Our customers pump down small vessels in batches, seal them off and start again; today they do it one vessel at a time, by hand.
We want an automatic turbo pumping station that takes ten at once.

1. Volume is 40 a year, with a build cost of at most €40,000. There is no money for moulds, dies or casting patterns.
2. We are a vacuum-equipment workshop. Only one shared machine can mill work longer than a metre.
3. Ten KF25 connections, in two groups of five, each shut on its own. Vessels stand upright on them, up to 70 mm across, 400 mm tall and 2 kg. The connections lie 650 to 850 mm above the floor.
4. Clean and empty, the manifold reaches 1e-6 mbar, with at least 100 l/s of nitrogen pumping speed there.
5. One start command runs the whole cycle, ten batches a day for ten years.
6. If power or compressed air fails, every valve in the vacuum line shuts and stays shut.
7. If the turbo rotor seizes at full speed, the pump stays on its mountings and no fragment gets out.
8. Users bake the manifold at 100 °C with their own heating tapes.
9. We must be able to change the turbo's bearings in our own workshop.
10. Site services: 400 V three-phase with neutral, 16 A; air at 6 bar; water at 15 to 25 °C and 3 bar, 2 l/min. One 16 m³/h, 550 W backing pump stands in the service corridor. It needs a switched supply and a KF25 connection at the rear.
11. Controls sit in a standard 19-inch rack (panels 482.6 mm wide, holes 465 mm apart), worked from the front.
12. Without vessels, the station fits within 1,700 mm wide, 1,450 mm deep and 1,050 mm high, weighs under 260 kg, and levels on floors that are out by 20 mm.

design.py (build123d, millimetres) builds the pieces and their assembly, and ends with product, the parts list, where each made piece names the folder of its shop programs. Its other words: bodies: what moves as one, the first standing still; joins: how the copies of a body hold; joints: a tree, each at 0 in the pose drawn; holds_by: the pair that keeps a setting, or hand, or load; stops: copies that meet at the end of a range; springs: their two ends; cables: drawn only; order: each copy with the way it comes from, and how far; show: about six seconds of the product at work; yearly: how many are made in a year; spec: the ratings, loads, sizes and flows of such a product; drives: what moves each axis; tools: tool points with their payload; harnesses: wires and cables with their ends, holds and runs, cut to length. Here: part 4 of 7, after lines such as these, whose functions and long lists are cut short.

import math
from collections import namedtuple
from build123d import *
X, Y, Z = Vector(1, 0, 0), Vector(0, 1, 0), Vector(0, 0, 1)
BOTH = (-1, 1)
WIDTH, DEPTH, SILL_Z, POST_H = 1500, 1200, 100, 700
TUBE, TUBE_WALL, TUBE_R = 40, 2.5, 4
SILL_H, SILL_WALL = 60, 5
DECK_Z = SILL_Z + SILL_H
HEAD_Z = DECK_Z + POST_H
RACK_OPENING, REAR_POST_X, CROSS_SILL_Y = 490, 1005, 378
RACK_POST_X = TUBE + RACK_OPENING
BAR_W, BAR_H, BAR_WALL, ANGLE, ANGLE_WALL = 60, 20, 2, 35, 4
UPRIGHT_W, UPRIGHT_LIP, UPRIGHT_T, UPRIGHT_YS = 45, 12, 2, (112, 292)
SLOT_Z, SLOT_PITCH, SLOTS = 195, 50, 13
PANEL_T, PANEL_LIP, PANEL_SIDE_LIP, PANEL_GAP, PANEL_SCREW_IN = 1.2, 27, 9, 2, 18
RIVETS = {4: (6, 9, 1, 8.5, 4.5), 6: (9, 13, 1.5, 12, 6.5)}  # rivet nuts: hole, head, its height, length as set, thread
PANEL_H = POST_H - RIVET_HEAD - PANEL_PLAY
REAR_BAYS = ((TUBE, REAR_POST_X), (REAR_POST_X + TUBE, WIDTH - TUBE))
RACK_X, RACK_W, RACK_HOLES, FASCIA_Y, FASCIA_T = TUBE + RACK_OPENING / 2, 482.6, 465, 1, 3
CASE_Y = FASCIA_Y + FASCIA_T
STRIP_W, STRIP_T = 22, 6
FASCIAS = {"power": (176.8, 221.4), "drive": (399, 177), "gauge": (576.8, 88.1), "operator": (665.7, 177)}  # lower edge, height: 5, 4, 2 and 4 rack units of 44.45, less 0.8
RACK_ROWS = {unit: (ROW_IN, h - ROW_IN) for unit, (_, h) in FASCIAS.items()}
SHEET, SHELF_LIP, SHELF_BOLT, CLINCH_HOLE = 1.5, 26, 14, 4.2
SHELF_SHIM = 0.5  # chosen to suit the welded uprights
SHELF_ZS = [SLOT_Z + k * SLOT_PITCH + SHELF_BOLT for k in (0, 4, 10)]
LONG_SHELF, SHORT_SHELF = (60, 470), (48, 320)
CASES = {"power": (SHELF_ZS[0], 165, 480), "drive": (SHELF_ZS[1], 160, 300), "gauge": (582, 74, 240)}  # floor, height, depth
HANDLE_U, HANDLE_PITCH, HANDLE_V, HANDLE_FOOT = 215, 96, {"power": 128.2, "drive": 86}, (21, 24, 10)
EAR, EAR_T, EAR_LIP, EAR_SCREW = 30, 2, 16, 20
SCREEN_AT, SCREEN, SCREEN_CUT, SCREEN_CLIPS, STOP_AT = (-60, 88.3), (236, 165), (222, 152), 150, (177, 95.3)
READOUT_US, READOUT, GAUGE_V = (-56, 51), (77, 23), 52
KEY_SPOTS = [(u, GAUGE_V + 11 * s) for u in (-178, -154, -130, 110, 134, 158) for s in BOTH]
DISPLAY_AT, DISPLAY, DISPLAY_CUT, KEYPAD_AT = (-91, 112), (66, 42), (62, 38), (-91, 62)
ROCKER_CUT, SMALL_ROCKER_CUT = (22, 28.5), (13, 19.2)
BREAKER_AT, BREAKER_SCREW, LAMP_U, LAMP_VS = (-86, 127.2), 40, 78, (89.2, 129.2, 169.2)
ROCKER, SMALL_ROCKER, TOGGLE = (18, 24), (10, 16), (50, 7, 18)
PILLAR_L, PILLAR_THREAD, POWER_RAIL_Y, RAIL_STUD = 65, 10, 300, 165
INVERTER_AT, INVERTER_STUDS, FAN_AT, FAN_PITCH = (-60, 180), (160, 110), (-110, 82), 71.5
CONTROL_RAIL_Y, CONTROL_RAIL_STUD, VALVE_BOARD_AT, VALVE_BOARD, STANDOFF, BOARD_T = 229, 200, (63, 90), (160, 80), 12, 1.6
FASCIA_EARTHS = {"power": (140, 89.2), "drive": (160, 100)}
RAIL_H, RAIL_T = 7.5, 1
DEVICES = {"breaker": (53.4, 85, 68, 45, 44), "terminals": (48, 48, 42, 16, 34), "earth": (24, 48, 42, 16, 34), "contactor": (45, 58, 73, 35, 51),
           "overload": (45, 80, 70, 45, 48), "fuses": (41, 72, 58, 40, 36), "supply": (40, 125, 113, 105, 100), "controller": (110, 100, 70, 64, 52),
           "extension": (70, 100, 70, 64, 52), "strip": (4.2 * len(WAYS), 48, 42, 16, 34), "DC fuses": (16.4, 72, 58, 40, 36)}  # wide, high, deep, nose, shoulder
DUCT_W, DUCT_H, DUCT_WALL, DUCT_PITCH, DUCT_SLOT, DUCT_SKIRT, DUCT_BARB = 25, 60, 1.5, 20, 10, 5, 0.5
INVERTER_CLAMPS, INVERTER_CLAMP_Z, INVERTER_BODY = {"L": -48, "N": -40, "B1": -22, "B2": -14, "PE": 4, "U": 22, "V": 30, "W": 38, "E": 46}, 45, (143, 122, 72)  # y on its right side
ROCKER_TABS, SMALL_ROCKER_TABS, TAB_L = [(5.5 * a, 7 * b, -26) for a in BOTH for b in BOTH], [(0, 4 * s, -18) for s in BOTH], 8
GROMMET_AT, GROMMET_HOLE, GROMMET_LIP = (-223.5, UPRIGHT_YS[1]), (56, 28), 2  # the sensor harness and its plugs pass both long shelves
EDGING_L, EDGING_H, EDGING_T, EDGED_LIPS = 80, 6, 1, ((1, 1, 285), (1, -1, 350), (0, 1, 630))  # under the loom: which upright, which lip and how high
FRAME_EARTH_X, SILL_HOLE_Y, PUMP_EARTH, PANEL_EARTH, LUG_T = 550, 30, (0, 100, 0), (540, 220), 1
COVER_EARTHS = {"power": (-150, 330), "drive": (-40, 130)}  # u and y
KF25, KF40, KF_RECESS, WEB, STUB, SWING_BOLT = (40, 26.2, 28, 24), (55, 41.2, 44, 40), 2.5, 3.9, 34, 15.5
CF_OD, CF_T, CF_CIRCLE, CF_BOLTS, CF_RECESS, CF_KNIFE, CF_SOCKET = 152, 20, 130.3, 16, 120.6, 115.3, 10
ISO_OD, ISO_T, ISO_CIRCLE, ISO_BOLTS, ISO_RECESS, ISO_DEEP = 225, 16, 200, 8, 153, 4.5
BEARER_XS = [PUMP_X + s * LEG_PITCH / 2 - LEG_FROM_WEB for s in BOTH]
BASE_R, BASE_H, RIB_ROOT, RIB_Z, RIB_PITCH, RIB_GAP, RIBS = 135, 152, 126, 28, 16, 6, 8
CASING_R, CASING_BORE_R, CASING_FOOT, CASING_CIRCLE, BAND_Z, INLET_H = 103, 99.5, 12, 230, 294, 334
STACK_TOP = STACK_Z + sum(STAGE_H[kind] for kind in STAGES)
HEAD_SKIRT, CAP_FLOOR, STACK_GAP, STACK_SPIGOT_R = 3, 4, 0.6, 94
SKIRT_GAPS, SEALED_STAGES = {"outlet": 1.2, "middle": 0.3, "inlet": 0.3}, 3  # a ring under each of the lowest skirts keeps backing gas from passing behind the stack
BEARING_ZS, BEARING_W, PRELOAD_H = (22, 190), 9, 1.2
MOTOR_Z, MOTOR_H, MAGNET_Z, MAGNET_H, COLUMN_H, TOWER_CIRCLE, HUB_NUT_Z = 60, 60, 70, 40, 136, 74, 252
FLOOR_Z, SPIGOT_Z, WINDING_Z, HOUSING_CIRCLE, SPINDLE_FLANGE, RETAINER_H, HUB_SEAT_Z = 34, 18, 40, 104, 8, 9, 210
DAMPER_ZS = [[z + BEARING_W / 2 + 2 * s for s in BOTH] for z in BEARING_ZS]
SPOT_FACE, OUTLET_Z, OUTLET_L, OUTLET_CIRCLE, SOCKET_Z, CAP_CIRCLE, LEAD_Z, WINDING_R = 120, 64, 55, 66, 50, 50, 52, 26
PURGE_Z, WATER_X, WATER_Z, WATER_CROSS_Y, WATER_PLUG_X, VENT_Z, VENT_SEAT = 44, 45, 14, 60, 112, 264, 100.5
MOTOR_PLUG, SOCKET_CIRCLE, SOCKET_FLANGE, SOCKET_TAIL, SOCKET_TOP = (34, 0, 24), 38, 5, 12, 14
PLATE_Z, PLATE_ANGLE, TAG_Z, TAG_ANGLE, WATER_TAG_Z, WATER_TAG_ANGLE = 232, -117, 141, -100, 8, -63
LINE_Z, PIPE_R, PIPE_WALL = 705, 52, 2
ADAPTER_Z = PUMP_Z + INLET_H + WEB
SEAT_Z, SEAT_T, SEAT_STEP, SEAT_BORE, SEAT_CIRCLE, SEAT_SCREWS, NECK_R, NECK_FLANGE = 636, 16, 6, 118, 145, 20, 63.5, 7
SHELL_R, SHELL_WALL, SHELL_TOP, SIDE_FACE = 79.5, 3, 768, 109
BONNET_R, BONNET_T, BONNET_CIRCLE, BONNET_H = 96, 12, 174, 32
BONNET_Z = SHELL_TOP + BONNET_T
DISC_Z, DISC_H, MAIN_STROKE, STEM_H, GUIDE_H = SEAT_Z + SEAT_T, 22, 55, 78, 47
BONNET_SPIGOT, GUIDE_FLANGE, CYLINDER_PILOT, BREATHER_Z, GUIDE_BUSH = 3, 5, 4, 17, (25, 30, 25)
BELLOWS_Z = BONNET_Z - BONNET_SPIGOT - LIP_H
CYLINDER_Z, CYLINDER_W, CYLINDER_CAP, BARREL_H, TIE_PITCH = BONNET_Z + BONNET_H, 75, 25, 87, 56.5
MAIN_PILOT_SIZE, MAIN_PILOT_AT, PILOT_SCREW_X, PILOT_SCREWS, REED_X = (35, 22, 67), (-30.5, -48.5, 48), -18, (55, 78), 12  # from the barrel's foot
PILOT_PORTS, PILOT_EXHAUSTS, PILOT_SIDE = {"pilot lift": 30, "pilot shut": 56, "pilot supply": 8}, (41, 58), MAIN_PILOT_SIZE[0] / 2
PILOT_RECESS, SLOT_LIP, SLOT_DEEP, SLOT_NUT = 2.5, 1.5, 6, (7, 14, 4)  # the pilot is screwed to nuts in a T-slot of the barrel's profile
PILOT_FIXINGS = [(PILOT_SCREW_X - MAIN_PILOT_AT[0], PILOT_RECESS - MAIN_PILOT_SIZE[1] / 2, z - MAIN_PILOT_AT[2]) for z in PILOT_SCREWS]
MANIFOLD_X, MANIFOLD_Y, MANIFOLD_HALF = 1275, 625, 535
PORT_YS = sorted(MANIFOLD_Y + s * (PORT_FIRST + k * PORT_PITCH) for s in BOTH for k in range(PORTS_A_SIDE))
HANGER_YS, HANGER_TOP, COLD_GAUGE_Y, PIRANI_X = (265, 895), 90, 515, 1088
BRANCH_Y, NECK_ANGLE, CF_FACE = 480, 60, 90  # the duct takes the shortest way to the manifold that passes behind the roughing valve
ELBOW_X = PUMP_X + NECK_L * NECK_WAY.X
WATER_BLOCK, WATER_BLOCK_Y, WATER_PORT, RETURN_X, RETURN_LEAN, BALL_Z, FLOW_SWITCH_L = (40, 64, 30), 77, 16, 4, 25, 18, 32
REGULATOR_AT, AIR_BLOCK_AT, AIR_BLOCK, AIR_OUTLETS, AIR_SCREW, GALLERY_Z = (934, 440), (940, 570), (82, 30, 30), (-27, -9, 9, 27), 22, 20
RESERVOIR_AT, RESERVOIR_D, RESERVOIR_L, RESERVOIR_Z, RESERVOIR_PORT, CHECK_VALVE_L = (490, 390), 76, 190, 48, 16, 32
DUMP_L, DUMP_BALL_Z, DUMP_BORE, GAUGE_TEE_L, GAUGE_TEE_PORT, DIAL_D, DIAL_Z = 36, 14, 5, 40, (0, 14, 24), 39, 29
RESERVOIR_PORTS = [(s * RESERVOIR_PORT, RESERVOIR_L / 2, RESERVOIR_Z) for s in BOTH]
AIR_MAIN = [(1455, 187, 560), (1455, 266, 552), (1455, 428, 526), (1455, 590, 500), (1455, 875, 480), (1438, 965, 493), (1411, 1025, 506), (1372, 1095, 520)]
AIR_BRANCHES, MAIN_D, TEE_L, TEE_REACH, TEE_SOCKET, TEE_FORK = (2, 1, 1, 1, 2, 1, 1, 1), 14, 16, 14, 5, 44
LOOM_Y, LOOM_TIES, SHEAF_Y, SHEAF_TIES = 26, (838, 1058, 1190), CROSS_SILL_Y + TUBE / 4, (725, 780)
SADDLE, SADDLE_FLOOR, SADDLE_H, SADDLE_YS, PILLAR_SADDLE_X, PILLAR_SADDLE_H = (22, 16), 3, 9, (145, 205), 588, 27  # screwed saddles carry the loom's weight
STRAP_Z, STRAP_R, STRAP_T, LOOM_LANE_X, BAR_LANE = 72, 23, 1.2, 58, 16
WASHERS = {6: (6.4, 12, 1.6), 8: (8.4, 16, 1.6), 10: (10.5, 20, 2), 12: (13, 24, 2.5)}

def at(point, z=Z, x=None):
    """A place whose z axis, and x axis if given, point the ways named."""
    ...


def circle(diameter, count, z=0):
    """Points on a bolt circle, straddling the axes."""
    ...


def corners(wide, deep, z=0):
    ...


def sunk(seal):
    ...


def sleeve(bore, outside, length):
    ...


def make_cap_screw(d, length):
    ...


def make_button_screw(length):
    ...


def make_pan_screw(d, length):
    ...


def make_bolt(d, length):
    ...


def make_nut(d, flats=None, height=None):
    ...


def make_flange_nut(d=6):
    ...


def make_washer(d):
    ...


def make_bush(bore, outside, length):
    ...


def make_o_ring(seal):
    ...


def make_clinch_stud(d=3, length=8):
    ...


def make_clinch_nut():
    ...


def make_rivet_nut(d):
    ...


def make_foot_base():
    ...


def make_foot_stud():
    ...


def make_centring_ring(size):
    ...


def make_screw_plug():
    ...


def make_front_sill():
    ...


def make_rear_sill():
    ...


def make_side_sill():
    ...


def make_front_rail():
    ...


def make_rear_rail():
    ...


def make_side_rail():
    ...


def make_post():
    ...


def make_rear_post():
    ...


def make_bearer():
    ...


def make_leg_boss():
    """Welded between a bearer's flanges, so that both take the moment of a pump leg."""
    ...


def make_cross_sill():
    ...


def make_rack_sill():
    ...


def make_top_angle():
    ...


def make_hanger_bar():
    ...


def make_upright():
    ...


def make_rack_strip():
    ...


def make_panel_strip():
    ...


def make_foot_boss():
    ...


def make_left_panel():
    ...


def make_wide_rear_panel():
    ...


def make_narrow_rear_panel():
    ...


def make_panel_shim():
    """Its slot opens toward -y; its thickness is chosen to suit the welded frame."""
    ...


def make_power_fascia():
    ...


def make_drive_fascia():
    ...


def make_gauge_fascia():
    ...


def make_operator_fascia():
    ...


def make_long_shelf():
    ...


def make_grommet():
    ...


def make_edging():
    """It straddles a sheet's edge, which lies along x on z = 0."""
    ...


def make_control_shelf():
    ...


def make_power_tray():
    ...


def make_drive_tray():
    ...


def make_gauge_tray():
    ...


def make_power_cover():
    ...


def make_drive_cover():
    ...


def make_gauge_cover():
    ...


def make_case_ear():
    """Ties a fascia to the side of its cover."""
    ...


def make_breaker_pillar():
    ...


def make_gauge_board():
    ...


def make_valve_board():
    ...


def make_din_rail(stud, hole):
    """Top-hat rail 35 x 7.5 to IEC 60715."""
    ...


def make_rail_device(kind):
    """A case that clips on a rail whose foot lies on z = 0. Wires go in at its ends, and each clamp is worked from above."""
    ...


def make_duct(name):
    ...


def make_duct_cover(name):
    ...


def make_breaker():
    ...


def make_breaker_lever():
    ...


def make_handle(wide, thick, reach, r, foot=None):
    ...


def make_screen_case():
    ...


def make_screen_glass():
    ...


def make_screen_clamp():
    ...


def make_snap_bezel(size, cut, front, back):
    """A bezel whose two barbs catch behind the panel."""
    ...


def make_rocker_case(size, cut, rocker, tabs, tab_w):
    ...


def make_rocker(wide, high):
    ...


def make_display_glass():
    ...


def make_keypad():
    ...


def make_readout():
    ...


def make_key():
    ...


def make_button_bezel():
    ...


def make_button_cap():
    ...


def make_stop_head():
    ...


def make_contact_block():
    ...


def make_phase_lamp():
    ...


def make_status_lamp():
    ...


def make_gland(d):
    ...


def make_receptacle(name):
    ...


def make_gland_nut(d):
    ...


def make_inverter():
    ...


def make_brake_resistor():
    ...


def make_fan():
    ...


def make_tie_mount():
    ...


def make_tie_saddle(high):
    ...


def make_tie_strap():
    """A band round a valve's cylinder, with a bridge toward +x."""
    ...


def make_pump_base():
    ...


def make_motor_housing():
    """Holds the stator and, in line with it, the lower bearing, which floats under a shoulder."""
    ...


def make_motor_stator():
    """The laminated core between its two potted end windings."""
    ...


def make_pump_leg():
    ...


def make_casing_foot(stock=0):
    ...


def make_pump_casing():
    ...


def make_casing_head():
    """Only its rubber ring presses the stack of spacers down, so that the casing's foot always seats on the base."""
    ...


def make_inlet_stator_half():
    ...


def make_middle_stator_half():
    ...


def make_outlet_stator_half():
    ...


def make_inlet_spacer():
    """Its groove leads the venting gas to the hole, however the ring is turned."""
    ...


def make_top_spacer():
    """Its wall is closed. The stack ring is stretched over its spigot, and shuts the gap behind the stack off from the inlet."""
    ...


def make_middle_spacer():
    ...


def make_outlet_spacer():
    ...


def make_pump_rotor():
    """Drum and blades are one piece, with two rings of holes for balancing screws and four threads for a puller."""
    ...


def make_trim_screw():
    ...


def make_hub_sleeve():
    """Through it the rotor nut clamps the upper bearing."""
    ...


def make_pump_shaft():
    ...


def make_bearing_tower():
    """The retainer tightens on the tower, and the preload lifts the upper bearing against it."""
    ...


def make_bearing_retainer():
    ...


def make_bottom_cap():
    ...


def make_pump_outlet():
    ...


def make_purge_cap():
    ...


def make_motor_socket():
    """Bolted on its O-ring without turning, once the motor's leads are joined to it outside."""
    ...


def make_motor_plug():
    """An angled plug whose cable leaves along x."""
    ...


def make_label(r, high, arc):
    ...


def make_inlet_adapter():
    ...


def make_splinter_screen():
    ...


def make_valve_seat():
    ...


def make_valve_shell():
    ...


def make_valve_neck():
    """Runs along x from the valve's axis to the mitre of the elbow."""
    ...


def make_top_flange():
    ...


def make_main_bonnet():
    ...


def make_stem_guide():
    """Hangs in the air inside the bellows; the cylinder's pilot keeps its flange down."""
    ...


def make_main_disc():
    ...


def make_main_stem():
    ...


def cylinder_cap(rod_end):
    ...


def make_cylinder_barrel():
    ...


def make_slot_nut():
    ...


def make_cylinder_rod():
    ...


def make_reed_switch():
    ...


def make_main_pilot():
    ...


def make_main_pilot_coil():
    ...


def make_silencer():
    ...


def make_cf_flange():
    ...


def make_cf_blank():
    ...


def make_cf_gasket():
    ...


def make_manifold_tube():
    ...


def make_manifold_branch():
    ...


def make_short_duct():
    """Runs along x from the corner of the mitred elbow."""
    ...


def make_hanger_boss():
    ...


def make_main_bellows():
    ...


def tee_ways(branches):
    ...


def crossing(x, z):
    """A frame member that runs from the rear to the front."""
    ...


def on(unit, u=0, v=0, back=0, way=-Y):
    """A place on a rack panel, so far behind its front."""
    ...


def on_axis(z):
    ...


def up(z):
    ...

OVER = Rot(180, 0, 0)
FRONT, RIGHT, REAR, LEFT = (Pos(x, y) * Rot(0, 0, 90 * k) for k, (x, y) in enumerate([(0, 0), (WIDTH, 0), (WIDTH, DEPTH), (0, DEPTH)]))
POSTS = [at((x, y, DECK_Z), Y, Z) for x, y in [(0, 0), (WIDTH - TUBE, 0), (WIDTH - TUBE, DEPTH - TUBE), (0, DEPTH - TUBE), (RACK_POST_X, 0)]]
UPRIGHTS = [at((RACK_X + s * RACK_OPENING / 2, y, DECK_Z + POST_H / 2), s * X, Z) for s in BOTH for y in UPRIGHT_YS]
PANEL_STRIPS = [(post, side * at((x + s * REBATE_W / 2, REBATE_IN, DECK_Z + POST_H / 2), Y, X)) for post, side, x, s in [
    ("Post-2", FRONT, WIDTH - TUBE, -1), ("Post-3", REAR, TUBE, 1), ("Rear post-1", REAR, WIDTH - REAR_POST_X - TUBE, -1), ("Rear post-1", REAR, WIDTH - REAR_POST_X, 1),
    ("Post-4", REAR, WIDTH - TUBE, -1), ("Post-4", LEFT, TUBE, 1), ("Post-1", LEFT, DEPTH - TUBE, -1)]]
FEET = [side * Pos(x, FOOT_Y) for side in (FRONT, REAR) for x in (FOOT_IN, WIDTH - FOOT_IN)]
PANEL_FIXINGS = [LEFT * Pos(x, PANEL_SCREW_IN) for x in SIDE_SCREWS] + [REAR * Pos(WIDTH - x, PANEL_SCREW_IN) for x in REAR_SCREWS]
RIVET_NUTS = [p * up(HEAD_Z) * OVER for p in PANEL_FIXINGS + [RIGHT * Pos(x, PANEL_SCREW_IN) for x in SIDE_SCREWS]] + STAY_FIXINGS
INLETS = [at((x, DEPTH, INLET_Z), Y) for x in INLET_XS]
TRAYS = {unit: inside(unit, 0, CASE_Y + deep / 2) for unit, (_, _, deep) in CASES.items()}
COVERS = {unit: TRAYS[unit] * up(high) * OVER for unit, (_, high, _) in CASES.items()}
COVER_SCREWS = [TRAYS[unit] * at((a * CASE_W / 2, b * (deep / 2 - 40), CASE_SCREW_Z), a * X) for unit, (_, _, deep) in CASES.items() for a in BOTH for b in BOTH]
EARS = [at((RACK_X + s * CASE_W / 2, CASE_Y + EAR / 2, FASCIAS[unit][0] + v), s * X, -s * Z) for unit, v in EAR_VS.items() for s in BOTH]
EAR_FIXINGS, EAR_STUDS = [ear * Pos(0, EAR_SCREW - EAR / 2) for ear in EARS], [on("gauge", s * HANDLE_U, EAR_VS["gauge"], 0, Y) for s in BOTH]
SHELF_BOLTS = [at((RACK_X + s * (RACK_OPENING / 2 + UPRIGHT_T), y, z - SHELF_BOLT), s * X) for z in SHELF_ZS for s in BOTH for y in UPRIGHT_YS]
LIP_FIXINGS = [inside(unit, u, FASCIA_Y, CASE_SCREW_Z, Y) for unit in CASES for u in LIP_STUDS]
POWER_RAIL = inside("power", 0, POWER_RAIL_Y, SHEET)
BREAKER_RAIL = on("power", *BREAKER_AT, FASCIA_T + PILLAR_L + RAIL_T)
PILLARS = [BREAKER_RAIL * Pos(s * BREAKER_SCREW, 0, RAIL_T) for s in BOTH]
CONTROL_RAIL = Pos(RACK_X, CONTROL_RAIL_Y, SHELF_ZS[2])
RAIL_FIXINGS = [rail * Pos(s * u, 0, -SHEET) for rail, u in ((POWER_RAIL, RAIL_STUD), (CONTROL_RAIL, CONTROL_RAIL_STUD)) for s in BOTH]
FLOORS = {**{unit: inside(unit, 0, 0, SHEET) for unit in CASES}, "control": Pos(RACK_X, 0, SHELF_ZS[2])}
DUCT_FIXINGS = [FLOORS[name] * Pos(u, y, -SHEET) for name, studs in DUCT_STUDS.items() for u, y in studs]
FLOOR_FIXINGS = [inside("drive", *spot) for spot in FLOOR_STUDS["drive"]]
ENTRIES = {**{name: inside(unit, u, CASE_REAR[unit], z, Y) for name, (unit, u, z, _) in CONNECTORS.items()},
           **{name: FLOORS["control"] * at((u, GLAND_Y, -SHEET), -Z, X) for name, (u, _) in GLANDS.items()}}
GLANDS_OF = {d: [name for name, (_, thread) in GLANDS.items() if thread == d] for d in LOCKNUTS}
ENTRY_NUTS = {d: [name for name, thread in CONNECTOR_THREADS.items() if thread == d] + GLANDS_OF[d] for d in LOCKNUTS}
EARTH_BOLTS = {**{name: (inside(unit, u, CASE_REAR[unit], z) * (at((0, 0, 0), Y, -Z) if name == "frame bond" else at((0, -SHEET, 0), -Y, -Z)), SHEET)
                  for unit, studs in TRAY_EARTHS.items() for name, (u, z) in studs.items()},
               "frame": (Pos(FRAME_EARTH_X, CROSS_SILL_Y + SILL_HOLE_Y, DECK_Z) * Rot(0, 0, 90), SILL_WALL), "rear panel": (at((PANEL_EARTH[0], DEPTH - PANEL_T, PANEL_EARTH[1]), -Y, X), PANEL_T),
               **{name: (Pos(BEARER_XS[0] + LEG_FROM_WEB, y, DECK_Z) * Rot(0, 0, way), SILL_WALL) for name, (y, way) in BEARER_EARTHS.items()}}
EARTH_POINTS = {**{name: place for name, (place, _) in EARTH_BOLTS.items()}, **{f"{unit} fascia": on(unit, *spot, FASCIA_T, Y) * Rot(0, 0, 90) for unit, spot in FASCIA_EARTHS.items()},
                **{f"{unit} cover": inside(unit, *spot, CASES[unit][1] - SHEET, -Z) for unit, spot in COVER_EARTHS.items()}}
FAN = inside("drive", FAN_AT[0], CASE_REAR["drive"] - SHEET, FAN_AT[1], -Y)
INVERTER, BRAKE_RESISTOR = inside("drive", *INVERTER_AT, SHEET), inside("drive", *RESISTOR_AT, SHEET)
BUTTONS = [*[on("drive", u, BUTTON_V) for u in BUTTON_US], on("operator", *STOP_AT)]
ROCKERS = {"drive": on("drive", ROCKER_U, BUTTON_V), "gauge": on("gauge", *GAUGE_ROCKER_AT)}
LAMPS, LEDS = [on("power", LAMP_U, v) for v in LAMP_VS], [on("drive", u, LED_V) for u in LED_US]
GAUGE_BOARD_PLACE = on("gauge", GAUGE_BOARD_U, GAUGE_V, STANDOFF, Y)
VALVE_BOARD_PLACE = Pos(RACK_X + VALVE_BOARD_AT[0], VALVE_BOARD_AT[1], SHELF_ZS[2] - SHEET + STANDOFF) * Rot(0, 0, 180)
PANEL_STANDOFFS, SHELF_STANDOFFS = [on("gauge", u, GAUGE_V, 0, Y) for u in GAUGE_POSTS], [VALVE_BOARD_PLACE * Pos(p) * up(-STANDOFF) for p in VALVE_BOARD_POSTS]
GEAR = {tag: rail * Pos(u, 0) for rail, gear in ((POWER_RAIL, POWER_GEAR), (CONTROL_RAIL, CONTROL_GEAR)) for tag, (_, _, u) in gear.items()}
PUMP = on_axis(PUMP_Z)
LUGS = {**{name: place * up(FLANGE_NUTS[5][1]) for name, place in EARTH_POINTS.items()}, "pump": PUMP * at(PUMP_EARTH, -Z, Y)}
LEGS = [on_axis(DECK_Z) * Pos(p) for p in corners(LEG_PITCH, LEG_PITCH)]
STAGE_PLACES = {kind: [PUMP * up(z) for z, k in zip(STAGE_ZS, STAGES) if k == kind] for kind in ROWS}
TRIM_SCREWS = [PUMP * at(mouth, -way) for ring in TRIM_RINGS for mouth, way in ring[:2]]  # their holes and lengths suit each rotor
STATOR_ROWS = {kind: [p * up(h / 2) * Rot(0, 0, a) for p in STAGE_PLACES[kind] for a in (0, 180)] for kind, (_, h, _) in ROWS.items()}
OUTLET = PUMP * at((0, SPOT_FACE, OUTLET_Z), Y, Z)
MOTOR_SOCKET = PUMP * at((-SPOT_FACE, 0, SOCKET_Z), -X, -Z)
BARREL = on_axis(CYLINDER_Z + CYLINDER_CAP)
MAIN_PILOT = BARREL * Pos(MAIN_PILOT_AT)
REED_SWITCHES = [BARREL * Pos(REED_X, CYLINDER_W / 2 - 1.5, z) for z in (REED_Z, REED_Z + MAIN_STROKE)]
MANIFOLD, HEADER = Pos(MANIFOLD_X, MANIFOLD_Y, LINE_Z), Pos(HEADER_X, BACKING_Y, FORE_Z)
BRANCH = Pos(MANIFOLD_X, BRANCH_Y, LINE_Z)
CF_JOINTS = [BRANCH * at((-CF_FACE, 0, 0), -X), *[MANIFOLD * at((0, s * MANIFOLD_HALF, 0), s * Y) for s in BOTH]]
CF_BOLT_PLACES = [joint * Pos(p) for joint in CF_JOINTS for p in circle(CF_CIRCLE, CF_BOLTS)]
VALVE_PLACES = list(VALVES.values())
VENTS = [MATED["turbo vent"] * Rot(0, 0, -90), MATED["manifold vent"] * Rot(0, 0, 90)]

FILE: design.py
WATER = Pos(BEARER_XS[0] + TUBE / 2, WATER_BLOCK_Y, DECK_Z)
WATER_LEVEL = WATER * up(WATER_BLOCK[2] / 2)
COCK, BARB = (WATER_LEVEL * at((-WATER_BLOCK[0] / 2, s * WATER_PORT, 0), -X, -Y) for s in BOTH)
FLOW_SWITCH = WATER_LEVEL * at((RETURN_X, WATER_BLOCK[1] / 2, 0), Y, Z) * Rot(0, 0, RETURN_LEAN)
REGULATOR, AIR, RESERVOIR = (at((x, DEPTH - PANEL_T, z), -Y, X) for x, z in (REGULATOR_AT, AIR_BLOCK_AT, RESERVOIR_AT))
GAUGE_TEE, DUMP_VALVE = (RESERVOIR * at(port, Y, -X) for port in RESERVOIR_PORTS)
CHECK_VALVE = DUMP_VALVE * up(DUMP_L)
AIR_INLET = at(INLETS[2].position, Y, X + Z)
PRESSURE_SWITCH = AIR * at((-AIR_BLOCK[0] / 2, 0, GALLERY_Z), -X)
FITTINGS = {"pump out": PUMP * at((-WATER_X, -SPOT_FACE, WATER_Z), -Y), "pump in": PUMP * at((WATER_X, -SPOT_FACE, WATER_Z), -Y),
            "water supply": WATER_LEVEL * at((WATER_BLOCK[0] / 2, -WATER_PORT, 0), X), "water return": FLOW_SWITCH * up(FLOW_SWITCH_L),
            "lift": BARREL * at((0, CYLINDER_W / 2, -CYLINDER_CAP / 2), Y, Z / 2 - X), "shut": BARREL * at((0, CYLINDER_W / 2, BARREL_H + CYLINDER_CAP / 2), Y, -X),
            **{name: MAIN_PILOT * at((-PILOT_SIDE, 0, z), -X) for name, z in PILOT_PORTS.items()},
            "regulator in": REGULATOR * at((-20, 0, 30), -X), "regulator out": REGULATOR * at((20, 0, 30), X, Y), "block in": AIR * at((AIR_OUTLETS[-1], -AIR_BLOCK[1] / 2, GALLERY_Z), -Y),
            **{f"air {k + 1}": AIR * at((x, AIR_BLOCK[1] / 2, GALLERY_Z), Y) for k, x in enumerate(AIR_OUTLETS)}, "reserve": GAUGE_TEE * up(GAUGE_TEE_L)}
FITTED = {"Push fitting": ("pump in", "water supply", "regulator in", "block in", "air 4"), "Medium push fitting": ("pump out", "pilot supply", "air 1", "reserve"),
          "Small push fitting": ("pilot lift", "pilot shut", "air 2", "air 3"), "Push elbow": ("regulator out",), "Medium push elbow": ("water return",), "Small push elbow": ("lift", "shut")}
FITTING_PLACES = {piece: [FITTINGS[name] for name in names] for piece, names in FITTED.items()}
AIR_RUNS = [Vector(b) - Vector(a) for a, b in zip(AIR_MAIN, AIR_MAIN[1:])]
AIR_WAYS = [(a / a.dot(a) + b / b.dot(b)).normalized() for a, b in zip(AIR_RUNS[:1] + AIR_RUNS, AIR_RUNS + AIR_RUNS[-1:])]
AIR_TEES = [at(point, way, way.cross(Z).cross(way)) for point, way in zip(AIR_MAIN, AIR_WAYS)]
AIR_TAPS = [tee * at((TEE_REACH - TEE_SOCKET) * way, way) for tee, branches in zip(AIR_TEES, AIR_BRANCHES) for way in tee_ways(branches)]


def under_bar(side, *ys):
    return [("Hanger bar-1", at((MANIFOLD_X + side * BAR_LANE, y, HEAD_Z), -Z, Y)) for y in ys]


def on_web(z, *ys):
    return [("Bearer-1", at((BEARER_XS[0], y, z), -X, Y)) for y in ys]


def on_rear(x, z, along):
    return "Wide rear panel-1" if x < REAR_POST_X else "Narrow rear panel-1", at((x, DEPTH - PANEL_T, z), -Y, along)


def on_deck(member, x, y, along):
    return member, at((x, y, DECK_Z), Z, along)


def on_floor(unit, u, y, along=Y):
    return f"{unit.title()} {'tray' if unit in CASES else 'shelf'}-1", FLOORS[unit] * at((u, y, 0), Z, along)


# Tie mounts by the line that they carry: what each sticks on, and its place, with x along the line
MOUNTS = {
    "front rail": [("Front rail-1", at((x, LOOM_Y, HEAD_Z), -Z, X)) for x in LOOM_TIES],
    "sheaf": [on_deck("Cross sill-1", x, SHEAF_Y, X) for x in SHEAF_TIES],
    "flow": [on_deck("Rack sill-1", 554, 245, Y), *[on_deck("Front sill-1", x, 28, X) for x in (630, 760)]],
    "gauges": [on_rear(1150, 177, X), on_rear(1400, 240, Z), on_rear(1400, 560, Z), *under_bar(1, 1000, 800)],
    "shelf": [on_floor("control", -140, 80, X), on_floor("control", LOOM_LANE_X - RACK_X, 170), on_floor("control", LOOM_LANE_X - RACK_X, 305)],
    "long shelf": [("Long shelf-2", at((x, 450, SHELF_ZS[1]), Z, along)) for x, along in ((210, X + Y / 2), (125, Y), (512, X - Y / 5))],
    "upright": [("Upright-2", at((TUBE, UPRIGHT_YS[1], SLOT_Z + k * SLOT_PITCH), X, Z)) for k in (6.5, 2.5)],
    "under rack": [on_deck("Cross sill-1", x, SHEAF_Y, X) for x in (180, 310, 440)],
    "bearer": [on_deck("Bearer-1", BEARER_XS[0] + TUBE / 2, y, Y) for y in (600, 720, 840, 960)],
    "air": [on_rear(780, z, Z) for z in (290, 390, 490)],
    "backing pilot": [on_deck("Cross sill-1", 760, CROSS_SILL_Y + SILL_HOLE_Y, X), *on_web(148, 540, 720)],
    "manifold vent": under_bar(-1, 310, 440),
    "switches": [("Main bonnet-1", on_axis(BONNET_Z + BONNET_T) * Rot(0, 0, angle) * at((72, 0, 0), Z, Y)) for angle in (0, 90)],
    "mains": on_web(145, 860, 960),
    "backing pump": on_web(117, 860, 960),
    "reserve": [("Top angle-1", at((RACK_POST_X + ANGLE / 2, y, HEAD_Z), -Z, Y)) for y in (1020, 870)],
    "reservoir feed": [on_rear(x, 650, X) for x in (820, 710, 600)],
    "air main": [("Rear post-1", at((REAR_POST_X + TUBE / 2, DEPTH - TUBE, 690), -Y, X))],
    "roughing air": [("Vent coil-2", VENTS[1] * at((110, 0, 53), Z, X))],
    "breaker": [on_floor("power", u, 130) for u in (-100, -60)],
    "phase lamps": [on_floor("power", 80, 125)],
    "supply": [("Power supply-1", GEAR["G1"] * at((0, DEVICES["supply"][1] / 2, 72), Y, X))],
    "drive mains": [on_floor("drive", 70, y) for y in (215, 100)],
    "drive panel": [("Inverter-1", INVERTER * at((40, -50, INVERTER_BODY[2]), Z, Y))],
    "gauge unit": [on_floor("gauge", -55, y) for y in (110, 170)],
}
MOUNT_LIST = [mount for mounts in MOUNTS.values() for mount in mounts]
BAR_SADDLES = [at((MANIFOLD_X, y, HEAD_Z - RIVETS[4][2]), -Z, Y) for y in SADDLE_YS]
PILLAR_SADDLE = at((PILLAR_SADDLE_X, CROSS_SILL_Y + SILL_HOLE_Y, DECK_Z), Z, Y)
STRAPS = [valve * up(STRAP_Z) for valve in VALVE_PLACES[:len(PORT_YS) - 1]]


def copies(places, piece, shift=Location()):
    return [place * shift * piece for place in places]


if __name__ == "__main__":
    assembly = Compound(children=[
        FRONT * up(SILL_Z) * make_front_sill(),  # Front sill-1
        REAR * up(SILL_Z) * make_rear_sill(),  # Rear sill-1
        *copies([LEFT, RIGHT], make_side_sill(), up(SILL_Z)),  # Side sill
        *copies([crossing(x, SILL_Z) for x in BEARER_XS], make_bearer()),  # Bearer
        *copies(LEGS, make_leg_boss(), up(SILL_WALL - SILL_H)),  # Leg boss
        Pos(TUBE, CROSS_SILL_Y, SILL_Z) * make_cross_sill(),  # Cross sill-1
        Pos(RACK_POST_X - 5, CROSS_SILL_Y, DECK_Z - BAR_H) * Rot(0, 0, -90) * make_rack_sill(),  # Rack sill-1
        *copies(POSTS, make_post()),  # Post
        at((REAR_POST_X, DEPTH - TUBE, DECK_Z), Y, Z) * make_rear_post(),  # Rear post-1
        FRONT * up(HEAD_Z) * make_front_rail(),  # Front rail-1
        REAR * up(HEAD_Z) * make_rear_rail(),  # Rear rail-1
        *copies([LEFT, RIGHT], make_side_rail(), up(HEAD_Z)),  # Side rail
        crossing(RACK_POST_X, HEAD_Z) * make_top_angle(),  # Top angle-1
        crossing(MANIFOLD_X - BAR_W / 2, HEAD_Z) * make_hanger_bar(),  # Hanger bar-1
        *copies(UPRIGHTS, make_upright()),  # Upright
        *copies([at((RACK_X + s * RACK_OPENING / 2, CASE_Y + STRIP_T / 2, DECK_Z), Z, -s * X) for s in BOTH], make_rack_strip()),  # Rack strip
        *copies([place for _, place in PANEL_STRIPS], make_panel_strip()),  # Panel strip
        *copies(FEET, make_foot_boss(), up(SILL_Z + SILL_WALL)),  # Foot boss
        *copies(FEET, make_foot_stud()),  # Foot stud
        *copies(FEET, make_foot_base()),  # Foot base
        *copies(FEET, make_nut(16, height=8), up(SILL_Z - 8)),  # Foot nut
        *copies(RIVET_NUTS, make_rivet_nut(6)),  # Rivet nut
        *copies(BAR_SADDLES, make_rivet_nut(4), up(-RIVETS[4][2])),  # Small rivet nut
        at((0, DEPTH / 2, DECK_Z + PANEL_H / 2), X, Y) * make_left_panel(),  # Left panel-1
        at((sum(REAR_BAYS[0]) / 2, DEPTH, DECK_Z + PANEL_H / 2), -Y, X) * make_wide_rear_panel(),  # Wide rear panel-1
        at((sum(REAR_BAYS[1]) / 2, DEPTH, DECK_Z + PANEL_H / 2), -Y, X) * make_narrow_rear_panel(),  # Narrow rear panel-1
        *copies(PANEL_FIXINGS, make_button_screw(16), up(DECK_Z + PANEL_T)),  # Sill screw
        *copies(PANEL_FIXINGS, make_flange_nut(), up(DECK_Z - SILL_WALL) * OVER),  # Sill nut
        *copies(PANEL_FIXINGS, make_panel_shim(), up(DECK_Z + PANEL_H)),  # Panel shim
        *copies(PANEL_FIXINGS, make_button_screw(20), up(DECK_Z + PANEL_H - PANEL_T) * OVER),  # Panel screw

        *copies([Pos(RACK_X, sum(LONG_SHELF) / 2, z) for z in SHELF_ZS[:2]], make_long_shelf(), OVER),  # Long shelf
        *copies([Pos(RACK_X + GROMMET_AT[0], GROMMET_AT[1], z) for z in SHELF_ZS[:2]], make_grommet()),  # Grommet
        *copies([at((RACK_POST_X + UPRIGHT_LIP, UPRIGHT_YS[k] + s * (UPRIGHT_W - UPRIGHT_T) / 2, z), X, Z) for k, s, z in EDGED_LIPS], make_edging()),  # Edging
        Pos(RACK_X, sum(SHORT_SHELF) / 2, SHELF_ZS[2]) * OVER * make_control_shelf(),  # Control shelf-1
        *copies(SHELF_BOLTS, make_bolt(6, 12)),  # Shelf bolt
        *copies(SHELF_BOLTS, sleeve(6.1, 12, SHELF_SHIM), OVER * up(UPRIGHT_T)),  # Shelf shim
        *copies(SHELF_BOLTS, make_nut(6), OVER * up(UPRIGHT_T + SHELF_SHIM + SHEET)),  # Shelf nut
        on("power") * make_power_fascia(),  # Power fascia-1
        on("drive") * make_drive_fascia(),  # Drive fascia-1
        on("gauge") * make_gauge_fascia(),  # Gauge fascia-1
        on("operator") * make_operator_fascia(),  # Operator fascia-1
        *copies([on(unit, s * RACK_HOLES / 2, v) for unit in FASCIAS for v in RACK_ROWS[unit] for s in BOTH], make_pan_screw(6, 10)),  # Rack screw
        TRAYS["power"] * make_power_tray(),  # Power tray-1
        TRAYS["drive"] * make_drive_tray(),  # Drive tray-1
        TRAYS["gauge"] * make_gauge_tray(),  # Gauge tray-1
        COVERS["power"] * make_power_cover(),  # Power cover-1
        COVERS["drive"] * make_drive_cover(),  # Drive cover-1
        COVERS["gauge"] * make_gauge_cover(),  # Gauge cover-1
        *copies(COVER_SCREWS, make_pan_screw(3, 6)),  # Cover screw
        *copies(COVER_SCREWS, make_clinch_nut(), OVER * up(2 * SHEET)),  # Tray nut
        *copies(EARS, make_case_ear()),  # Case ear
        *copies(EAR_FIXINGS, make_pan_screw(3, 6), up(EAR_T)),  # Ear screw
        *copies(EAR_FIXINGS, make_clinch_nut(), OVER * up(SHEET)),  # Cover nut
        *copies(EAR_STUDS, make_clinch_stud(4, 10)),  # Ear stud
        *copies(EAR_STUDS, make_nut(4), up(FASCIA_T + EAR_T)),  # Ear nut
        *copies(LIP_FIXINGS, make_clinch_stud()),  # Fascia stud
        *copies(LIP_FIXINGS, make_nut(3), up(FASCIA_T + SHEET)),  # Fascia nut
        *copies(RAIL_FIXINGS, make_clinch_stud()),  # Rail stud
        *copies(RAIL_FIXINGS, make_nut(3), up(SHEET + RAIL_T)),  # Rail nut
        *copies(FLOOR_FIXINGS, make_clinch_stud()),  # Floor stud
        *copies(FLOOR_FIXINGS, make_nut(3), up(2 * SHEET)),  # Floor nut
        ENTRIES["Mains connector"] * make_receptacle("Mains connector"),  # Mains connector-1
        ENTRIES["Backing pump connector"] * make_receptacle("Backing pump connector"),  # Backing pump connector-1
        ENTRIES["Drive feed connector"] * make_receptacle("Drive feed connector"),  # Drive feed connector-1
        ENTRIES["Power control connector"] * make_receptacle("Power control connector"),  # Power control connector-1
        ENTRIES["Drive inlet connector"] * make_receptacle("Drive inlet connector"),  # Drive inlet connector-1
        ENTRIES["Drive outlet connector"] * make_receptacle("Drive outlet connector"),  # Drive outlet connector-1
        ENTRIES["Drive control connector"] * make_receptacle("Drive control connector"),  # Drive control connector-1
        ENTRIES["Gauge control connector"] * make_receptacle("Gauge control connector"),  # Gauge control connector-1
        ENTRIES["Pirani connector"] * make_receptacle("Pirani connector"),  # Pirani connector-1
        ENTRIES["Cold cathode connector"] * make_receptacle("Cold cathode connector"),  # Cold cathode connector-1
        *copies([ENTRIES[name] for name in GLANDS_OF[16]], make_gland(16)),  # Cable gland
        *copies([ENTRIES[name] for name in GLANDS_OF[12]], make_gland(12)),  # Small cable gland
        *copies([ENTRIES[name] for name in ENTRY_NUTS[20]], make_gland_nut(20), OVER * up(SHEET)),  # Connector nut
        *copies([ENTRIES[name] for name in ENTRY_NUTS[16]], make_gland_nut(16), OVER * up(SHEET)),  # Gland nut
        *copies([ENTRIES[name] for name in ENTRY_NUTS[12]], make_gland_nut(12), OVER * up(SHEET)),  # Small gland nut
        *copies([on("power", s * HANDLE_U, HANDLE_V["power"]) for s in BOTH], make_handle(9, 9, 36, 12)),  # Wire handle
        *copies([on("drive", s * HANDLE_U, HANDLE_V["drive"]) for s in BOTH], make_handle(18, 14, 32, 18, HANDLE_FOOT)),  # Bow handle
        *copies([on(unit, u, v + dv, FASCIA_T + EAR_T * (dv > 0), Y) for unit, v in HANDLE_V.items() for u, dv, _ in corners(2 * HANDLE_U, HANDLE_PITCH)], make_pan_screw(4, 10)),  # Handle screw
        POWER_RAIL * make_din_rail(RAIL_STUD, 3.4),  # Long DIN rail-1
        CONTROL_RAIL * make_din_rail(CONTROL_RAIL_STUD, 3.4),  # Shelf DIN rail-1
        FLOORS["power"] * make_duct("power"),  # Power wiring duct-1
        FLOORS["power"] * make_duct_cover("power"),  # Power duct cover-1
        FLOORS["control"] * make_duct("control"),  # Control wiring duct-1
        FLOORS["control"] * make_duct_cover("control"),  # Control duct cover-1
        *copies(DUCT_FIXINGS, make_clinch_stud()),  # Duct stud
        *copies(DUCT_FIXINGS, make_nut(3), up(SHEET + DUCT_WALL)),  # Duct nut
        BREAKER_RAIL * make_din_rail(BREAKER_SCREW, 4.5),  # Short DIN rail-1
        *copies(PILLARS, make_breaker_pillar()),  # Breaker pillar
        *copies([pillar * side for side in (up(PILLAR_L + FASCIA_T), OVER * up(RAIL_T)) for pillar in PILLARS], make_pan_screw(4, 10)),  # Breaker screw
        BREAKER_RAIL * make_breaker(),  # Breaker-1
        BREAKER_RAIL * make_breaker_lever(),  # Breaker toggle-1
        *copies(LAMPS, make_phase_lamp()),  # Phase lamp
        *copies(LAMPS, make_nut(22, 27, 5), OVER * up(FASCIA_T)),  # Lamp nut
        GEAR["X1"] * make_rail_device("terminals"),  # Terminal block-1
        GEAR["XE"] * make_rail_device("earth"),  # Earth terminal block-1
        *copies([GEAR["K1"], GEAR["K2"]], make_rail_device("contactor")),  # Contactor
        GEAR["B1"] * make_rail_device("overload"),  # Overload relay-1
        GEAR["F1"] * make_rail_device("fuses"),  # Fuse block-1
        GEAR["G1"] * make_rail_device("supply"),  # Power supply-1
        GEAR["X2"] * make_rail_device("strip"),  # Terminal strip-1
        GEAR["F2"] * make_rail_device("DC fuses"),  # DC fuse block-1
        GEAR["A1"] * make_rail_device("controller"),  # Controller-1
        GEAR["A2"] * make_rail_device("extension"),  # Controller extension-1
        VALVE_BOARD_PLACE * make_valve_board(),  # Valve board-1
        GAUGE_BOARD_PLACE * make_gauge_board(),  # Gauge board-1
        *copies(PANEL_STANDOFFS, sleeve(3, CLINCH_HOLE, STANDOFF)),  # Panel standoff
        *copies(SHELF_STANDOFFS, sleeve(3, CLINCH_HOLE, STANDOFF)),  # Shelf standoff
        *copies(PANEL_STANDOFFS + SHELF_STANDOFFS, make_pan_screw(3, 6), up(STANDOFF + BOARD_T)),  # Board screw
        *copies([on("gauge", u, GAUGE_V) for u in READOUT_US], make_readout()),  # Readout
        *copies([on("gauge", *spot) for spot in KEY_SPOTS], make_key()),  # Gauge key
        ROCKERS["gauge"] * make_rocker_case((15, 23), SMALL_ROCKER_CUT, SMALL_ROCKER, SMALL_ROCKER_TABS, 4.8),  # Gauge switch-1
        ROCKERS["gauge"] * make_rocker(*SMALL_ROCKER),  # Gauge rocker-1
        INVERTER * make_inverter(),  # Inverter-1
        BRAKE_RESISTOR * make_brake_resistor(),  # Brake resistor-1
        FAN * make_fan(),  # Fan-1
        *copies([FAN * Pos(p) for p in corners(FAN_PITCH, FAN_PITCH, -SHEET)], make_pan_screw(4, 10), OVER),  # Fan screw
        on("drive", *DISPLAY_AT) * make_snap_bezel(DISPLAY, DISPLAY_CUT, 4, 24),  # Speed display-1
        on("drive", *DISPLAY_AT) * make_display_glass(),  # Speed display glass-1
        on("drive", *KEYPAD_AT) * make_keypad(),  # Keypad-1
        ROCKERS["drive"] * make_rocker_case((26, 33), ROCKER_CUT, ROCKER, ROCKER_TABS, 6.3),  # Drive switch-1
        ROCKERS["drive"] * make_rocker(*ROCKER),  # Drive rocker-1
        *copies(LEDS, make_status_lamp()),  # Status lamp
        *copies(LEDS, make_nut(8, 10, 2), OVER * up(FASCIA_T)),  # Status lamp nut
        *copies(BUTTONS[:2], make_button_bezel()),  # Button bezel
        BUTTONS[0] * make_button_cap(),  # Start button-1
        BUTTONS[1] * make_button_cap(),  # Stop button-1
        BUTTONS[2] * make_button_bezel(),  # Emergency stop collar-1
        BUTTONS[2] * make_stop_head(),  # Emergency stop head-1
        *copies(BUTTONS, make_contact_block()),  # Contact block
        on("operator", *SCREEN_AT) * make_screen_case(),  # Touch screen-1
        on("operator", *SCREEN_AT) * make_screen_glass(),  # Touch screen glass-1
        *copies([on("operator", *SCREEN_AT) * Rot(0, 0, a) * Pos(s * SCREEN_CLIPS / 2, SCREEN_CUT[1] / 2 + 4.5) for a in (0, 180) for s in BOTH], make_screen_clamp()),  # Screen clip
        *copies([place for _, place in MOUNT_LIST], make_tie_mount()),  # Tie mount
        *copies(BAR_SADDLES, make_tie_saddle(SADDLE_H)),  # Tie saddle
        PILLAR_SADDLE * make_tie_saddle(PILLAR_SADDLE_H),  # High tie saddle-1
        *copies([*BAR_SADDLES, PILLAR_SADDLE], make_cap_screw(4, 16), up(SADDLE_FLOOR)),  # Saddle screw
        PILLAR_SADDLE * OVER * up(SILL_WALL) * make_nut(4),  # Saddle nut-1

        *copies(STRAPS, make_tie_strap()),  # Tie strap
        *copies([place * OVER * up(wall) for place, wall in EARTH_BOLTS.values()], make_bolt(5, 20)),  # Earth stud
        *copies([on(unit, *spot, 0, Y) for unit, spot in FASCIA_EARTHS.items()], make_clinch_stud(5, 15)),  # Fascia earth stud
        *copies([EARTH_POINTS[f"{unit} cover"] for unit in COVER_EARTHS], make_clinch_stud(5, 15), up(-SHEET)),  # Cover earth stud
        *copies(EARTH_POINTS.values(), make_flange_nut(5)),  # Earth stud nut
        LUGS["pump"] * up(LUG_T) * make_cap_screw(5, 10),  # Pump earth screw-1
        *copies([LUGS[name] for name in EARTH_POINTS], make_flange_nut(5), up(LUG_T)),  # Earth nut

        PUMP * make_pump_base(),  # Pump base-1
        *copies(LEGS, make_pump_leg()),  # Pump leg
        *copies(LEGS, make_washer(12), OVER * up(SILL_H)),  # Leg washer
        *copies(LEGS, make_bolt(12, 80), OVER * up(SILL_H + WASHERS[12][2])),  # Leg bolt
        PUMP * make_bottom_cap(),  # Bottom cap-1
        PUMP * up(-sunk("Bottom cap seal")) * make_o_ring("Bottom cap seal"),  # Bottom cap seal-1
        *copies([PUMP * Pos(p) for p in circle(CAP_CIRCLE, 4, -8)], make_cap_screw(4, 16), OVER),  # Bottom cap screw
        PUMP * make_motor_housing(),  # Motor housing-1
        *copies([PUMP * Pos(p) for p in circle(HOUSING_CIRCLE, 4, FLOOR_Z + SPINDLE_FLANGE)], make_cap_screw(6, 16)),  # Housing screw
        PUMP * up(MOTOR_Z) * make_motor_stator(),  # Motor stator-1
        PUMP * up(MAGNET_Z) * sleeve(20, 32, MAGNET_H),  # Motor rotor-1
        PUMP * make_pump_shaft(),  # Pump shaft-1
        *copies([PUMP * up(z) for z in BEARING_ZS], sleeve(15, 20.4, BEARING_W)),  # Bearing inner ring
        *copies([PUMP * up(z) for z in BEARING_ZS], sleeve(21, 32, BEARING_W)),  # Bearing outer ring
        *copies([PUMP * up(z) for zs in DAMPER_ZS for z in zs], make_o_ring("Damping ring")),  # Damping ring
        PUMP * up(BEARING_ZS[0]) * OVER * make_nut(12, height=6),  # Shaft nut-1
        PUMP * up(BEARING_ZS[0] - PRELOAD_H) * sleeve(26, 31.8, PRELOAD_H),  # Preload washer-1
        PUMP * make_bearing_tower(),  # Bearing tower-1
        *copies([PUMP * Pos(p) for p in circle(TOWER_CIRCLE, 4, COLUMN_H + SPINDLE_FLANGE)], make_cap_screw(5, 16)),  # Tower screw
        PUMP * up(BEARING_ZS[1] + BEARING_W) * make_bearing_retainer(),  # Bearing retainer-1
        PUMP * up(BEARING_ZS[1] + BEARING_W) * make_hub_sleeve(),  # Hub sleeve-1
        PUMP * make_pump_rotor(),  # Pump rotor-1
        PUMP * up(HUB_NUT_Z) * make_washer(10),  # Rotor washer-1
        PUMP * up(HUB_NUT_Z + WASHERS[10][2]) * make_nut(10, height=10),  # Rotor nut-1
        *copies(TRIM_SCREWS, make_trim_screw()),  # Balancing screw
        *copies(STATOR_ROWS["outlet"], make_outlet_stator_half()),  # Outlet stator half
        *copies(STATOR_ROWS["middle"], make_middle_stator_half()),  # Middle stator half
        *copies(STATOR_ROWS["inlet"], make_inlet_stator_half()),  # Inlet stator half
        *copies(STAGE_PLACES["outlet"], make_outlet_spacer()),  # Outlet spacer
        *copies(STAGE_PLACES["middle"], make_middle_spacer()),  # Middle spacer
        STAGE_PLACES["inlet"][0] * make_inlet_spacer(),  # Inlet spacer-1
        STAGE_PLACES["inlet"][1] * make_top_spacer(),  # Top spacer-1
        *copies(STAGE_PLACES["outlet"][:SEALED_STAGES], make_o_ring("Stage seal"), up(SKIRT_GAPS["outlet"] / 2)),  # Stage seal
        PUMP * make_casing_foot(),  # Casing foot-1
        PUMP * make_pump_casing(),  # Pump casing-1
        PUMP * make_casing_head(),  # Casing head-1
        PUMP * up(STACK_TOP + STACK_GAP - sunk("Stack ring")) * make_o_ring("Stack ring"),  # Stack ring-1
        PUMP * up(BASE_H - sunk("Casing seal")) * make_o_ring("Casing seal"),  # Casing seal-1
        *copies([PUMP * Pos(p) for p in circle(CASING_CIRCLE, 8, BASE_H + CASING_FOOT - 4)], make_cap_screw(6, 20)),  # Casing screw
        PUMP * up(PLATE_Z) * Rot(0, 0, PLATE_ANGLE) * make_label(CASING_R, 54, 48),  # Rating plate-1
        PUMP * up(TAG_Z) * Rot(0, 0, TAG_ANGLE) * make_label(BASE_R, 21, 26),  # Service label-1
        PUMP * up(WATER_TAG_Z) * Rot(0, 0, WATER_TAG_ANGLE) * make_label(BASE_R, 14, 18),  # Water label-1
        OUTLET * up(OUTLET_L) * OVER * make_pump_outlet(),  # Pump outlet-1
        OUTLET * up(sunk("Outlet seal")) * make_o_ring("Outlet seal"),  # Outlet seal-1
        *copies([OUTLET * Pos(p) for p in circle(OUTLET_CIRCLE, 4, 8)], make_cap_screw(5, 16)),  # Outlet screw
        PUMP * at((0, -SPOT_FACE, PURGE_Z), -Y) * make_purge_cap(),  # Purge cap-1
        MOTOR_SOCKET * make_motor_socket(),  # Motor connector-1
        MOTOR_SOCKET * make_motor_plug(),  # Motor plug-1
        MOTOR_SOCKET * up(sunk("Motor connector seal")) * make_o_ring("Motor connector seal"),  # Motor connector seal-1
        *copies([MOTOR_SOCKET * Pos(p) for p in circle(SOCKET_CIRCLE, 4, SOCKET_FLANGE)], make_cap_screw(4, 12)),  # Motor connector screw
        PUMP * at((WATER_PLUG_X, WATER_CROSS_Y, WATER_Z), X) * make_screw_plug(),  # Water plug-1
        PUMP * up(INLET_H - ISO_DEEP) * make_splinter_screen(),  # Splinter screen-1
        PUMP * up(INLET_H + WEB / 2) * make_centring_ring("ISO160"),  # Inlet centring ring-1
        PUMP * up(INLET_H + WEB / 2) * make_o_ring("Inlet seal"),  # Inlet seal-1

        on_axis(ADAPTER_Z) * make_inlet_adapter(),  # Inlet adapter-1
        *copies([on_axis(ADAPTER_Z + ISO_T) * Pos(p) for p in circle(ISO_CIRCLE, ISO_BOLTS)], make_washer(10)),  # Inlet washer
        *copies([on_axis(ADAPTER_Z + ISO_T) * Pos(p) for p in circle(ISO_CIRCLE, ISO_BOLTS, WASHERS[10][2])], make_bolt(10, 35)),  # Inlet bolt
        on_axis(SEAT_Z - sunk("Adapter seal")) * make_o_ring("Adapter seal"),  # Adapter seal-1
        *copies([on_axis(SEAT_Z - NECK_FLANGE) * Pos(p) for p in circle(SEAT_CIRCLE, SEAT_SCREWS)], make_cap_screw(5, 14), OVER),  # Seat screw
        on_axis(SEAT_Z) * make_valve_seat(),  # Valve seat-1
        on_axis(SEAT_Z + SEAT_STEP) * make_valve_shell(),  # Valve shell-1
        on_axis(LINE_Z) * Rot(0, 0, NECK_ANGLE) * make_valve_neck(),  # Valve neck-1
        on_axis(SHELL_TOP) * make_top_flange(),  # Top flange-1
        on_axis(BONNET_Z) * make_main_bonnet(),  # Main bonnet-1
        on_axis(BONNET_Z - sunk("Main bonnet seal")) * make_o_ring("Main bonnet seal"),  # Main bonnet seal-1
        *copies([on_axis(BONNET_Z + BONNET_T) * Pos(p) for p in circle(BONNET_CIRCLE, 8)], make_cap_screw(6, 20)),  # Bonnet screw
        on_axis(BONNET_Z) * make_stem_guide(),  # Stem guide-1
        on_axis(BONNET_Z - GUIDE_H) * make_bush(*GUIDE_BUSH),  # Guide bush-1
        on_axis(DISC_Z) * make_main_disc(),  # Main disc-1
        on_axis(DISC_Z + sunk("Main disc seal")) * make_o_ring("Main disc seal"),  # Main disc seal-1
        on_axis(DISC_Z + DISC_H) * make_main_stem(),  # Main stem-1
        on_axis(BELLOWS_Z) * OVER * make_main_bellows(),  # Main bellows-1
        on_axis(CYLINDER_Z) * cylinder_cap(True),  # Cylinder front cap-1
        BARREL * make_cylinder_barrel(),  # Cylinder barrel-1
        *copies([BARREL * at((PILOT_SCREW_X, SLOT_LIP - CYLINDER_W / 2, z), Y, X) for z in PILOT_SCREWS], make_slot_nut()),  # Slot nut
        BARREL * up(BARREL_H) * cylinder_cap(False),  # Cylinder rear cap-1
        on_axis(DISC_Z + DISC_H + STEM_H) * make_cylinder_rod(),  # Cylinder rod-1
        *copies([BARREL * Pos(p) for p in corners(TIE_PITCH, TIE_PITCH, BARREL_H + CYLINDER_CAP - 8)], make_cap_screw(8, 140)),  # Cylinder screw
        *copies(REED_SWITCHES, make_reed_switch()),  # Reed switch
        MAIN_PILOT * make_main_pilot(),  # Main pilot-1
        MAIN_PILOT * make_main_pilot_coil(),  # Main pilot coil-1
        *copies([MAIN_PILOT * at(p, -Y) for p in PILOT_FIXINGS], make_cap_screw(4, 25)),  # Main pilot screw
        *copies([MAIN_PILOT * at((PILOT_SIDE, 0, z), X) for z in PILOT_EXHAUSTS], make_silencer()),  # Silencer

        MANIFOLD * make_manifold_tube(),  # Manifold tube-1
        BRANCH * make_manifold_branch(),  # Manifold branch-1
        Pos(ELBOW_X, BRANCH_Y, LINE_Z) * make_short_duct(),  # Short duct-1
        *copies([joint * OVER for joint in CF_JOINTS] + CF_JOINTS[:1], make_cf_flange()),  # CF flange
        *copies(CF_JOINTS[1:], make_cf_blank()),  # CF blank
        *copies(CF_JOINTS, make_cf_gasket()),  # CF gasket
        *copies(CF_BOLT_PLACES, make_washer(8), up(CF_T)),  # Flange washer
        *copies(CF_BOLT_PLACES, make_bolt(8, 50), up(CF_T + WASHERS[8][2])),  # Flange bolt
        *copies(CF_BOLT_PLACES, make_nut(8), OVER * up(CF_T)),  # Flange nut
        *copies([Pos(MANIFOLD_X, y, LINE_Z) for y in HANGER_YS], make_hanger_boss()),  # Hanger boss
